We keep getting asked by jobbing shops and toolrooms for a way to put their plain-backed 200 mm four-jaw independent chucks on newer lathes with an A2-6 nose. So I want a chuck adapter back plate. Figure on 500 a year in lots of about fifty, one pairing of nose and chuck among many we'd offer. It should leave our door for under about €120. We're a general machining firm with turning, milling, grinding and some fabrication, and there are foundries, forges, plate cutters, metal stockists, heat treaters and platers nearby.

Lathe side, to ISO 702-1: the nose cone is 106.375 mm (+0.015/0) at the flange and 7°7'30" a side. It's 14 mm long on most machines, 15.875 on some. The flange is 165 mm across, with six M12 tapped holes on 133.4 mm. A 19.05 mm drive button stands up to 8 mm proud on that circle, midway between two holes. Chuck side: a recess 75 mm across and 6 mm deep, and four M10 screws from the front on a 95 mm circle, reaching 12.5 to 16 mm past the chuck's back.

Once mounted, whatever the chuck seats on mustn't run out by more than 0.02 mm. It has to pass 50 mm bar, put the chuck's back no more than 45 mm from the flange, and not stick out past the chuck. Keep it under 9 kg, because one person lifts it with oily hands and needs something to hold; nothing may be left to catch when it spins. Count on 500 N m without the chuck slipping, 5,000 N of cutting force and 600 N of chuck and work, both 150 mm ahead of the chuck's back, 8,000 N of drilling thrust, and 1,800 rpm. It lives in coolant and swarf, on a headstock that runs some 20 °C above the shop.

**Design reasoning**

## What the lathe and chuck ask of the plate

The plate centres the chuck, holds it square and passes torque. Cutting at 5,000 N on 200 mm work gives 5,000 × 0.1 = 500 N m, so the torque and the side force come together.

- Tilt at the chuck's back: (5,000 + 600) × 0.15 = 840 N m, with both forces pointing the same way.
- Tilt at the spindle flange, through a 41 mm plate: 5,600 × 0.191 = 1,070 N m.
- Spin: ρω²r² = 7,850 × 188² × 0.1² = 2.8 MPa. Speed matters for balance, not strength.

## Choosing the body

| Choice | Taken | Alternative | Why it loses |
|---|---|---|---|
| Construction | One solid disc | Taper hub bolted to a flat disc | Another joint inside a 0.02 mm run-out limit |
| Diameter | 200 mm | 170 mm, just covering the flange; 2.8 kg lighter | Leaves the outer 15 mm of the chuck's back unsupported, with a step behind it |
| Chuck threads | Blind, in a 41 mm disc | Through into the socket, in a 35 mm disc; about 1.3 kg lighter | An overlong screw can press on the nose and unload its seat |
| Material | C45 steel | Aluminium, about a third of the mass | 20 °C of warming opens it 0.024 mm more than the steel nose |
| Blank | Sawn bar | Forging or iron casting | A die or pattern for one pairing among many, and the same faces still to machine |

The blank is where the cost aim decides. Sawn bar wastes more steel, but it needs no tooling and suits lots of fifty.

## Why the disc is 41 mm thick

The chuck screws sit on a 95 mm circle, directly over the spindle socket, so the depths add up:

- The socket is 16.3 mm deep, which clears the longest nose by 0.4 mm.
- The M10 threads are tapped 20 mm deep. The last 3 mm is the tap's lead, leaving 17 mm of full thread. The longest screw takes 16 mm, or 16.3 mm once the chuck face has been skimmed by the 0.3 mm allowed. With only 16 mm of full thread, that screw could jam before it clamps, and a loose chuck can be thrown.
- The drill goes to 22.5 mm, giving the tap 2.5 mm of room.
- That leaves 41 − 16.3 − 22.5 = 2.2 mm of wall. The drilled floor is flat, because a 140° point would leave only about 0.65 mm at its tip.

## Seating on the cone and the flange

The socket is ground to 106.375 mm, +0.004/−0.006, at the rear face. At the tightest pairing, with both parts at one temperature, the cone is 0.021 mm large. Its diameter changes 1 mm in 4, so the flange gap is 0.084 mm before the screws close it. The stretch costs about 0.021/106 × 210,000 = 42 MPa. A cold plate on a nose 20 °C warmer adds 0.024 mm, which makes the gap about 0.18 mm and the stress about 90 MPa until the plate warms up. At the loosest pairing there is 0.004 mm of clearance, which can add 0.004 mm of run-out.

A relief 104 mm across and 2 mm wide lets the grinding wheel run out at the end of the cone. The flat rear face sets squareness and takes the thrust.

Six 14 mm holes clear the M12 screws by 1 mm all round, since the cone does the centring. Their 20 mm counterbores are 26 mm deep, leaving 15 mm under the heads and sinking the 12 mm heads 14 mm below the chuck face. At 100 N m each screw gives about 45 kN. With friction of 0.12 the flange holds 6 × 45,000 × 0.12 × 0.0667 = 2,160 N m.

The drive button is a backstop. Its pocket is 19.5 mm across and 8.5 mm deep, with about 3.9 mm of wall to the cone below the mouth chamfers. A second pocket opposite balances it. Every hole pattern repeats at 180°, so the plate is balanced by its layout.

## Seating the chuck

A boss 75 mm across, ground within 0.01 mm, centres the chuck. It is 5.5 mm high in a 6 mm recess, so the chuck lands on the broad face. Skimming that face leaves the boss standing higher, so the limit is 0.3 mm in all, which keeps 0.2 mm clear above the boss. An undercut to 74.4 mm at its foot gives the wheel somewhere to stop and leaves 3.8 mm of ground cylinder. Its floor is 0.4 mm below the chuck face, so it is still 0.1 mm clear after the deepest skim; at 0.1 mm below, it would end up 0.2 mm proud and hold the chuck off its seat. A ring groove 0.8 mm deep, reaching out to 82 mm, clears the edge of the recess.

At 70 N m each M10 gives about 37 kN, so the face holds 4 × 37,000 × 0.12 × 0.0475 = 840 N m in pure torque. Adding the side force puts 2.6 + 1.4 = 4.0 kN on the worst screw's share, against 37 × 0.12 = 4.4 kN of friction. That leaves out the tilt: 45° further round, it takes 6.3 kN off a screw's clamp, leaving 30.7 × 0.12 = 3.7 kN of friction against 3.8 kN. The boss backs up the side force, but not the torque. Even all 5.6 kN is only 5,600/(75 × 3.8) = 20 MPa on it.

Tilt adds 2 × 840/(4 × 0.0475) = 8.8 kN at the worst M10, and 2 × 1,070/(6 × 0.0667) = 5.3 kN at the worst M12. Both are well under preload.

The chuck threads are turned 15° from the spindle screws. This leaves 9.2 mm between thread and counterbore; in line, it would be 4.2 mm.

## Bar, hands and sleeves

The 56 mm bore gives 50 mm bar 3 mm all round and leaves the boss 9.2 mm thick at its undercut. Two blind M8 threads on a 165 mm circle take removable handles with studs up to 9 mm long. They sit midway between spindle screws, 41.5 mm from the nearest; at 20 mm, a handle would stop the screw's head from going in.

Two handles are to come with every plate. Each is a knurled aluminium grip, 25 mm across and 100 mm long, with a 30 mm collar at its free end to stop an oily hand sliding off. An M8 × 20 set screw is glued in, with 9 mm standing out. The pair weighs 0.3 kg. All 8.3 kg on one grip, 50 mm out, is 4.1 N m, or about 150 MPa in the set screw. The handles aren't in the model yet; it shows the plate as it spins. The rim is plain, with 0.8 mm chamfers.

## Making fifty at a time

| Piece and features | Material | Process | What it asks of the shape |
|---|---|---|---|
| Back plate: blank | Normalised C45 | Saw from round bar | Diameter under a stock bar size |
| Back plate: disc, bore, socket, boss | Same | Turn one side, then the other | A plain rim to grip; grinding stock on the seats |
| Back plate: holes, pockets, ring groove | Same | Drill, tap and mill from both faces | Stock drill sizes; R1 groove corners; groove starting 0.25 mm outside the boss |
| Back plate: boss, cone, rear face | Same | Grind the boss, then cone and rear face in one holding | Undercut and relief for the wheel |
| Back plate: surface | Bright steel | Wash and oil | No coating to change a fit |
| Handles, two a plate | 30 mm aluminium bar | Turn, knurl and tap; glue in the set screw | A square shoulder to sit on the chuck face |

Nothing is bought in except bar, and the set screws and glue for the handles. The other screws belong to the lathe and chuck; these preloads need class 10.9 or better.

## Putting it on the lathe

1. Wipe and stone the nose and seats, then fit the handles.
2. Slide the plate on with a pocket over the button.
3. Tighten six screws crosswise in stages and check that the flange gap has closed.
4. Remove the handles. Check run-out, and skim the chuck face in place if needed, by no more than 0.3 mm over the plate's life.
5. Measure the chuck's screws against the depth of full thread, then push the chuck onto the boss and tighten its four screws crosswise to 70 N m.

## Check against the brief

| Target | Verdict |
|---|---|
| A2-6 nose, both lengths | Met: 0.4 mm clear at the longer |
| Chuck recess and screws | Screw depth met: 17 mm of full thread for 16 mm of screw, or 16.3 mm after the deepest skim; boss fit not shown: the buyer must give the recess's tolerance, and the boss be sized to it, then tested |
| Run-out 0.02 mm | To be tested; the loosest cone uses 0.004 mm, and run-out tolerances from cone to boss and chuck face have yet to be set |
| 50 mm bar | Met: 56 mm |
| Chuck's back within 45 mm | Met: 41 mm |
| Not past the chuck | Met: 200 mm |
| Under 9 kg | Met: 1,021,000 mm³ × 7.85 g/cm³ = 8.0 kg, and 8.3 kg with the handles on |
| Something to hold; nothing to catch | Grip not met yet: the model has the threads, but the two removable handles must be added. Nothing to catch: met once they are off, with the heads sunk |
| 500 N m without slip | 840 N m in pure torque; with full side force and tilt, not shown: 3.7 kN of friction against 3.8 kN at one screw. Sharing among the four, or more preload from class 12.9 screws, has to be worked out before release, then tested |
| Cutting force and weight | Neither joint opens by hand calculation; to be tested |
| 8,000 N thrust | Met: under 1 MPa on the flange |
| 1,800 rpm | Met for stress; balance to be tested |
| Coolant, swarf and warmth | Warmth met once the plate is as warm as the nose. Rust and swarf to be tested: bare steel needs its oil film kept up, and nothing seals the joints |
| €120 | Not costed, and the handles count towards it: bar, machining and grinding need pricing for a lot of fifty; bar stock, a plate in one piece and no coating serve it |

Weak spots still open:

- There are no jacking threads; two must be added, to push on the flange. Until then, a stuck taper needs a soft hammer at the rim, with the spindle screws slackened but still engaged.
- The M12 heads bear on a narrow ring around a 14 mm hole and may bed in, so their torque needs rechecking after first use, with the chuck taken off to reach them. A 13.5 mm hole would widen the ring; the pressure under the heads is still to be worked out.
- The M8 threads are too shallow for eye bolts, and the plate must be marked to say so.
- A chuck screw that reaches more than 17 mm below the face as delivered can still jam before it clamps, and a loose chuck can be thrown. That takes a longer screw than the brief allows or a deeper skim than 0.3 mm, so the screws are measured before the chuck goes on. The plate needs marking too, with a limit of 16 mm past the chuck's back, which stays safe after the deepest skim.

design.py (build123d, millimetres) builds the pieces and their assembly, and ends with product, the parts list, where each made piece names the folder of its shop programs. Its other words: bodies: what moves as one, the first standing still; order: each copy with the way it comes from, and how far; stands: false if it is held, hung or bolted down; mounted: what a wall, door or bench holds; part_of: the larger machine; carries: the load of its use; yearly: how many are made in a year; spec: the ratings, loads, sizes and flows of such a product.

FILE: design.py
"""Back plate that mounts a 200 mm four-jaw independent chuck on an A2-6 lathe spindle."""
from math import radians, tan

from build123d import *


MATERIAL = "steel C45"

# Disc: its axis is z, and the rear face, which bears on the spindle flange, is z = 0.
PLATE_D = 200
PLATE_T = 41
RIM_CHAMFER = 0.8
BORE_D = 56
BORE_CHAMFER = 1.2
EDGE_BREAK = 0.5

# Chuck seat: the boss centres the chuck, and the groove clears the edge of its recess.
BOSS_D = 75  # ground to within 0.01
BOSS_H = 5.5  # stands clear of the floor of the chuck's recess
GROOVE_D = 82  # at the face; the outer flank slopes at 45 degrees
GROOVE_INNER_D = 75.5  # keeps the cutter off the boss
GROOVE_DEPTH = 0.8  # leaves room for a bull-nose mill between boss and flank
GROOVE_R = 1  # corners left by that mill

# Undercut at the foot of the boss, where the grinding wheel runs out
UNDERCUT_D = 74.4
UNDERCUT_H = 1.2  # above the chuck face
UNDERCUT_SINK = 0.4  # below it, to stay clear of the chuck once the face is skimmed by 0.3
UNDERCUT_ANGLE = 30
UNDERCUT_R = 0.4

# Spindle seat: ISO 702-1 A2-6 short taper, ground together with the rear face.
TAPER_D = 106.375  # at the rear face, +0.004 / -0.006
TAPER_ANGLE = 7.125  # a side
SOCKET_DEPTH = 16.3  # clears an A2 nose of 14 and an A1 nose of 15.875
SOCKET_CHAMFER = 1
RELIEF_D = 104  # run-out for the grinding wheel
RELIEF_W = 2

# Spindle screws: ISO 4762 M12 on the A2-6 bolt circle.
BOLT_COUNT = 6
BOLT_CIRCLE = 133.4
BOLT_HOLE_D = 14
COUNTERBORE_D = 20
COUNTERBORE_DEPTH = 26

# Pockets for the 19.05 drive button of the A2-6 nose, on the bolt circle.
POCKET_COUNT = 2  # opposite each other, for balance
POCKET_D = 19.5
POCKET_DEPTH = 8.5
POCKET_ANGLE = 90  # midway between two screws

# Blind ISO 261 threads in the front face. A thread's depth includes the bottoming tap's lead of 2 pitches.
# M10 for the chuck's screws, which may enter 12.5 to 16, and 0.3 more once the face is skimmed; flat floors leave a wall over the socket
CHUCK_HOLES = dict(count=4, circle=95, angle=15, d=10, pitch=1.5, thread_depth=20, drill_d=8.5, drill_depth=22.5, point=180)
# M8 for the removable handles, midway between spindle screws to leave room for their heads and the key
HANDLING_HOLES = dict(count=2, circle=165, angle=30, d=8, pitch=1.25, thread_depth=12, drill_d=6.8, drill_depth=14, point=140)
THREAD_CHAMFER = 0.4

# Loads of use: newtons, and how far ahead of the chuck face they act
WEIGHT, WEIGHT_REACH = 600, 150  # chuck and work
CUTTING_FORCE, CUTTING_REACH = 5000, 150

BOSS_TOP = PLATE_T + BOSS_H
AXIS_HEIGHT = PLATE_D / 2


def taper_d(depth):
    """The socket's diameter at a depth from the rear face."""
    return TAPER_D - 2 * depth * tan(radians(TAPER_ANGLE))


def undercut_height(d):
    """How far above the chuck face the undercut's slope has that diameter."""
    return UNDERCUT_H + (d - BOSS_D) / 2 / tan(radians(UNDERCUT_ANGLE))


def point_length(drill_d, point):
    return drill_d / 2 / tan(radians(point / 2))


def corners(sketch, *points):
    return [sketch.vertices().sort_by_distance(point)[0] for point in points]


def make_back_plate():
    taper_length = SOCKET_DEPTH - RELIEF_W
    groove_floor = PLATE_T - GROOVE_DEPTH
    undercut_floor = PLATE_T - UNDERCUT_SINK
    with BuildPart() as plate:
        # Turned body
        with BuildSketch(Plane.XZ) as section:
            Polygon(
                socket_mouth := (TAPER_D / 2, 0),
                rim_rear := (PLATE_D / 2, 0),
                rim_front := (PLATE_D / 2, PLATE_T),
                (GROOVE_D / 2, PLATE_T),
                (GROOVE_D / 2 - UNDERCUT_SINK, undercut_floor),
                boss_root := (UNDERCUT_D / 2, undercut_floor),
                (UNDERCUT_D / 2, PLATE_T + undercut_height(UNDERCUT_D)),
                (BOSS_D / 2, PLATE_T + UNDERCUT_H),
                boss_edge := (BOSS_D / 2, BOSS_TOP),
                bore_front := (BORE_D / 2, BOSS_TOP),
                bore_rear := (BORE_D / 2, SOCKET_DEPTH),
                (RELIEF_D / 2, SOCKET_DEPTH),
                (RELIEF_D / 2, taper_length),
                (taper_d(taper_length) / 2, taper_length),
                align=None,
            )
            chamfer(corners(section, rim_rear, rim_front), RIM_CHAMFER)
            chamfer(corners(section, boss_edge, bore_rear), EDGE_BREAK)
            chamfer(corners(section, bore_front), BORE_CHAMFER)
            chamfer(corners(section, socket_mouth), SOCKET_CHAMFER)
            fillet(corners(section, boss_root), UNDERCUT_R)
        revolve(axis=Axis.Z)

        # Ring groove
        with BuildSketch(Plane.XZ) as groove:
            Polygon(
                floor_inner := (GROOVE_INNER_D / 2, groove_floor),
                floor_outer := (GROOVE_D / 2 - GROOVE_DEPTH, groove_floor),
                (GROOVE_D / 2 + BOSS_H, BOSS_TOP),
                (GROOVE_INNER_D / 2, BOSS_TOP),
                align=None,
            )
            fillet(corners(groove, floor_inner, floor_outer), GROOVE_R)
        revolve(axis=Axis.Z, mode=Mode.SUBTRACT)
        front, rear = Plane.XY.offset(PLATE_T), Plane.XY.reverse()

        # Spindle screw holes
        with Locations(front), PolarLocations(BOLT_CIRCLE / 2, BOLT_COUNT):
            CounterBoreHole(BOLT_HOLE_D / 2, COUNTERBORE_D / 2, COUNTERBORE_DEPTH)
            CounterSinkHole(COUNTERBORE_D / 2, COUNTERBORE_D / 2 + EDGE_BREAK, COUNTERBORE_DEPTH, 90)

        # Drive button pockets
        with Locations(rear), PolarLocations(BOLT_CIRCLE / 2, POCKET_COUNT, -POCKET_ANGLE):
            Hole(POCKET_D / 2, POCKET_DEPTH)

        # Chamfers at the rear mouths of the screw holes and the pockets
        rear_edges = plate.faces().sort_by(Axis.Z)[0].edges()
        chamfer(rear_edges.filter_by(lambda edge: edge.radius < BORE_D / 2), EDGE_BREAK)

        # Tapped holes: countersunk thread, tap drill and its point
        for holes in (CHUCK_HOLES, HANDLING_HOLES):
            with Locations(front), PolarLocations(holes["circle"] / 2, holes["count"], holes["angle"]):
                CounterSinkHole(holes["d"] / 2, holes["d"] / 2 + THREAD_CHAMFER, holes["thread_depth"], 90)
                Hole(holes["drill_d"] / 2, holes["drill_depth"])
                if holes["point"] < 180:
                    with Locations((0, 0, -holes["drill_depth"])):
                        Cone(0, holes["drill_d"] / 2, point_length(holes["drill_d"], holes["point"]),
                             align=(Align.CENTER, Align.CENTER, Align.MAX), mode=Mode.SUBTRACT)
    return plate.part


if __name__ == "__main__":
    assembly = Compound(children=[
        Location((0, PLATE_T, AXIS_HEIGHT), (90, 0, 0)) * make_back_plate(),  # Back plate-1
    ])

product = {
    "name": "Lathe chuck adapter back plate, 200 mm, A2-6",
    "yearly": 500,
    "pieces": {"Back plate": {"folder": "back_plate", "material": MATERIAL, "finish": "bright steel"}},
    "bodies": {"plate": ["Back plate-1"]},  # one body with the spindle: nothing on the plate moves
    "order": [{"put": ["Back plate-1"]}],
    "stands": False,
    "mounted": ["Back plate-1"],  # on the spindle nose, by the lathe's six M12 screws
    "part_of": "lathe",
    "carries": [{"on": ["Back plate-1"], "newtons": WEIGHT}],  # chuck and work; their overhang is among the loads
    "spec": {
        "size": [PLATE_D, BOSS_TOP, PLATE_D],
        "grams": 8000,
        "mates": [
            ["Back plate-1", "A2-6 chuck"],
            ["Back plate-1", f"PCD {BOLT_CIRCLE}"],
            ["Back plate-1", f"spigot {BOSS_D}"],
            ["Back plate-1", f"PCD {CHUCK_HOLES['circle']}"],
            ["Back plate-1", f"M{CHUCK_HOLES['d']}"],
            ["Back plate-1", f"M{HANDLING_HOLES['d']}"],
        ],
        "loads": [
            {"on": "Back plate-1", "newtons": CUTTING_FORCE, "way": [0, 0, 1], "at": [PLATE_D / 2, -CUTTING_REACH, AXIS_HEIGHT]},  # cut on work as wide as the plate: 750 N m of tilt, 500 N m of torque
            {"on": "Back plate-1", "newtons": WEIGHT, "way": [0, 0, -1], "at": [0, -WEIGHT_REACH, AXIS_HEIGHT]},  # 90 N m of tilt
            {"on": "Back plate-1", "newtons": 8000, "way": [0, 1, 0]},  # drilling thrust
        ],
    },
}
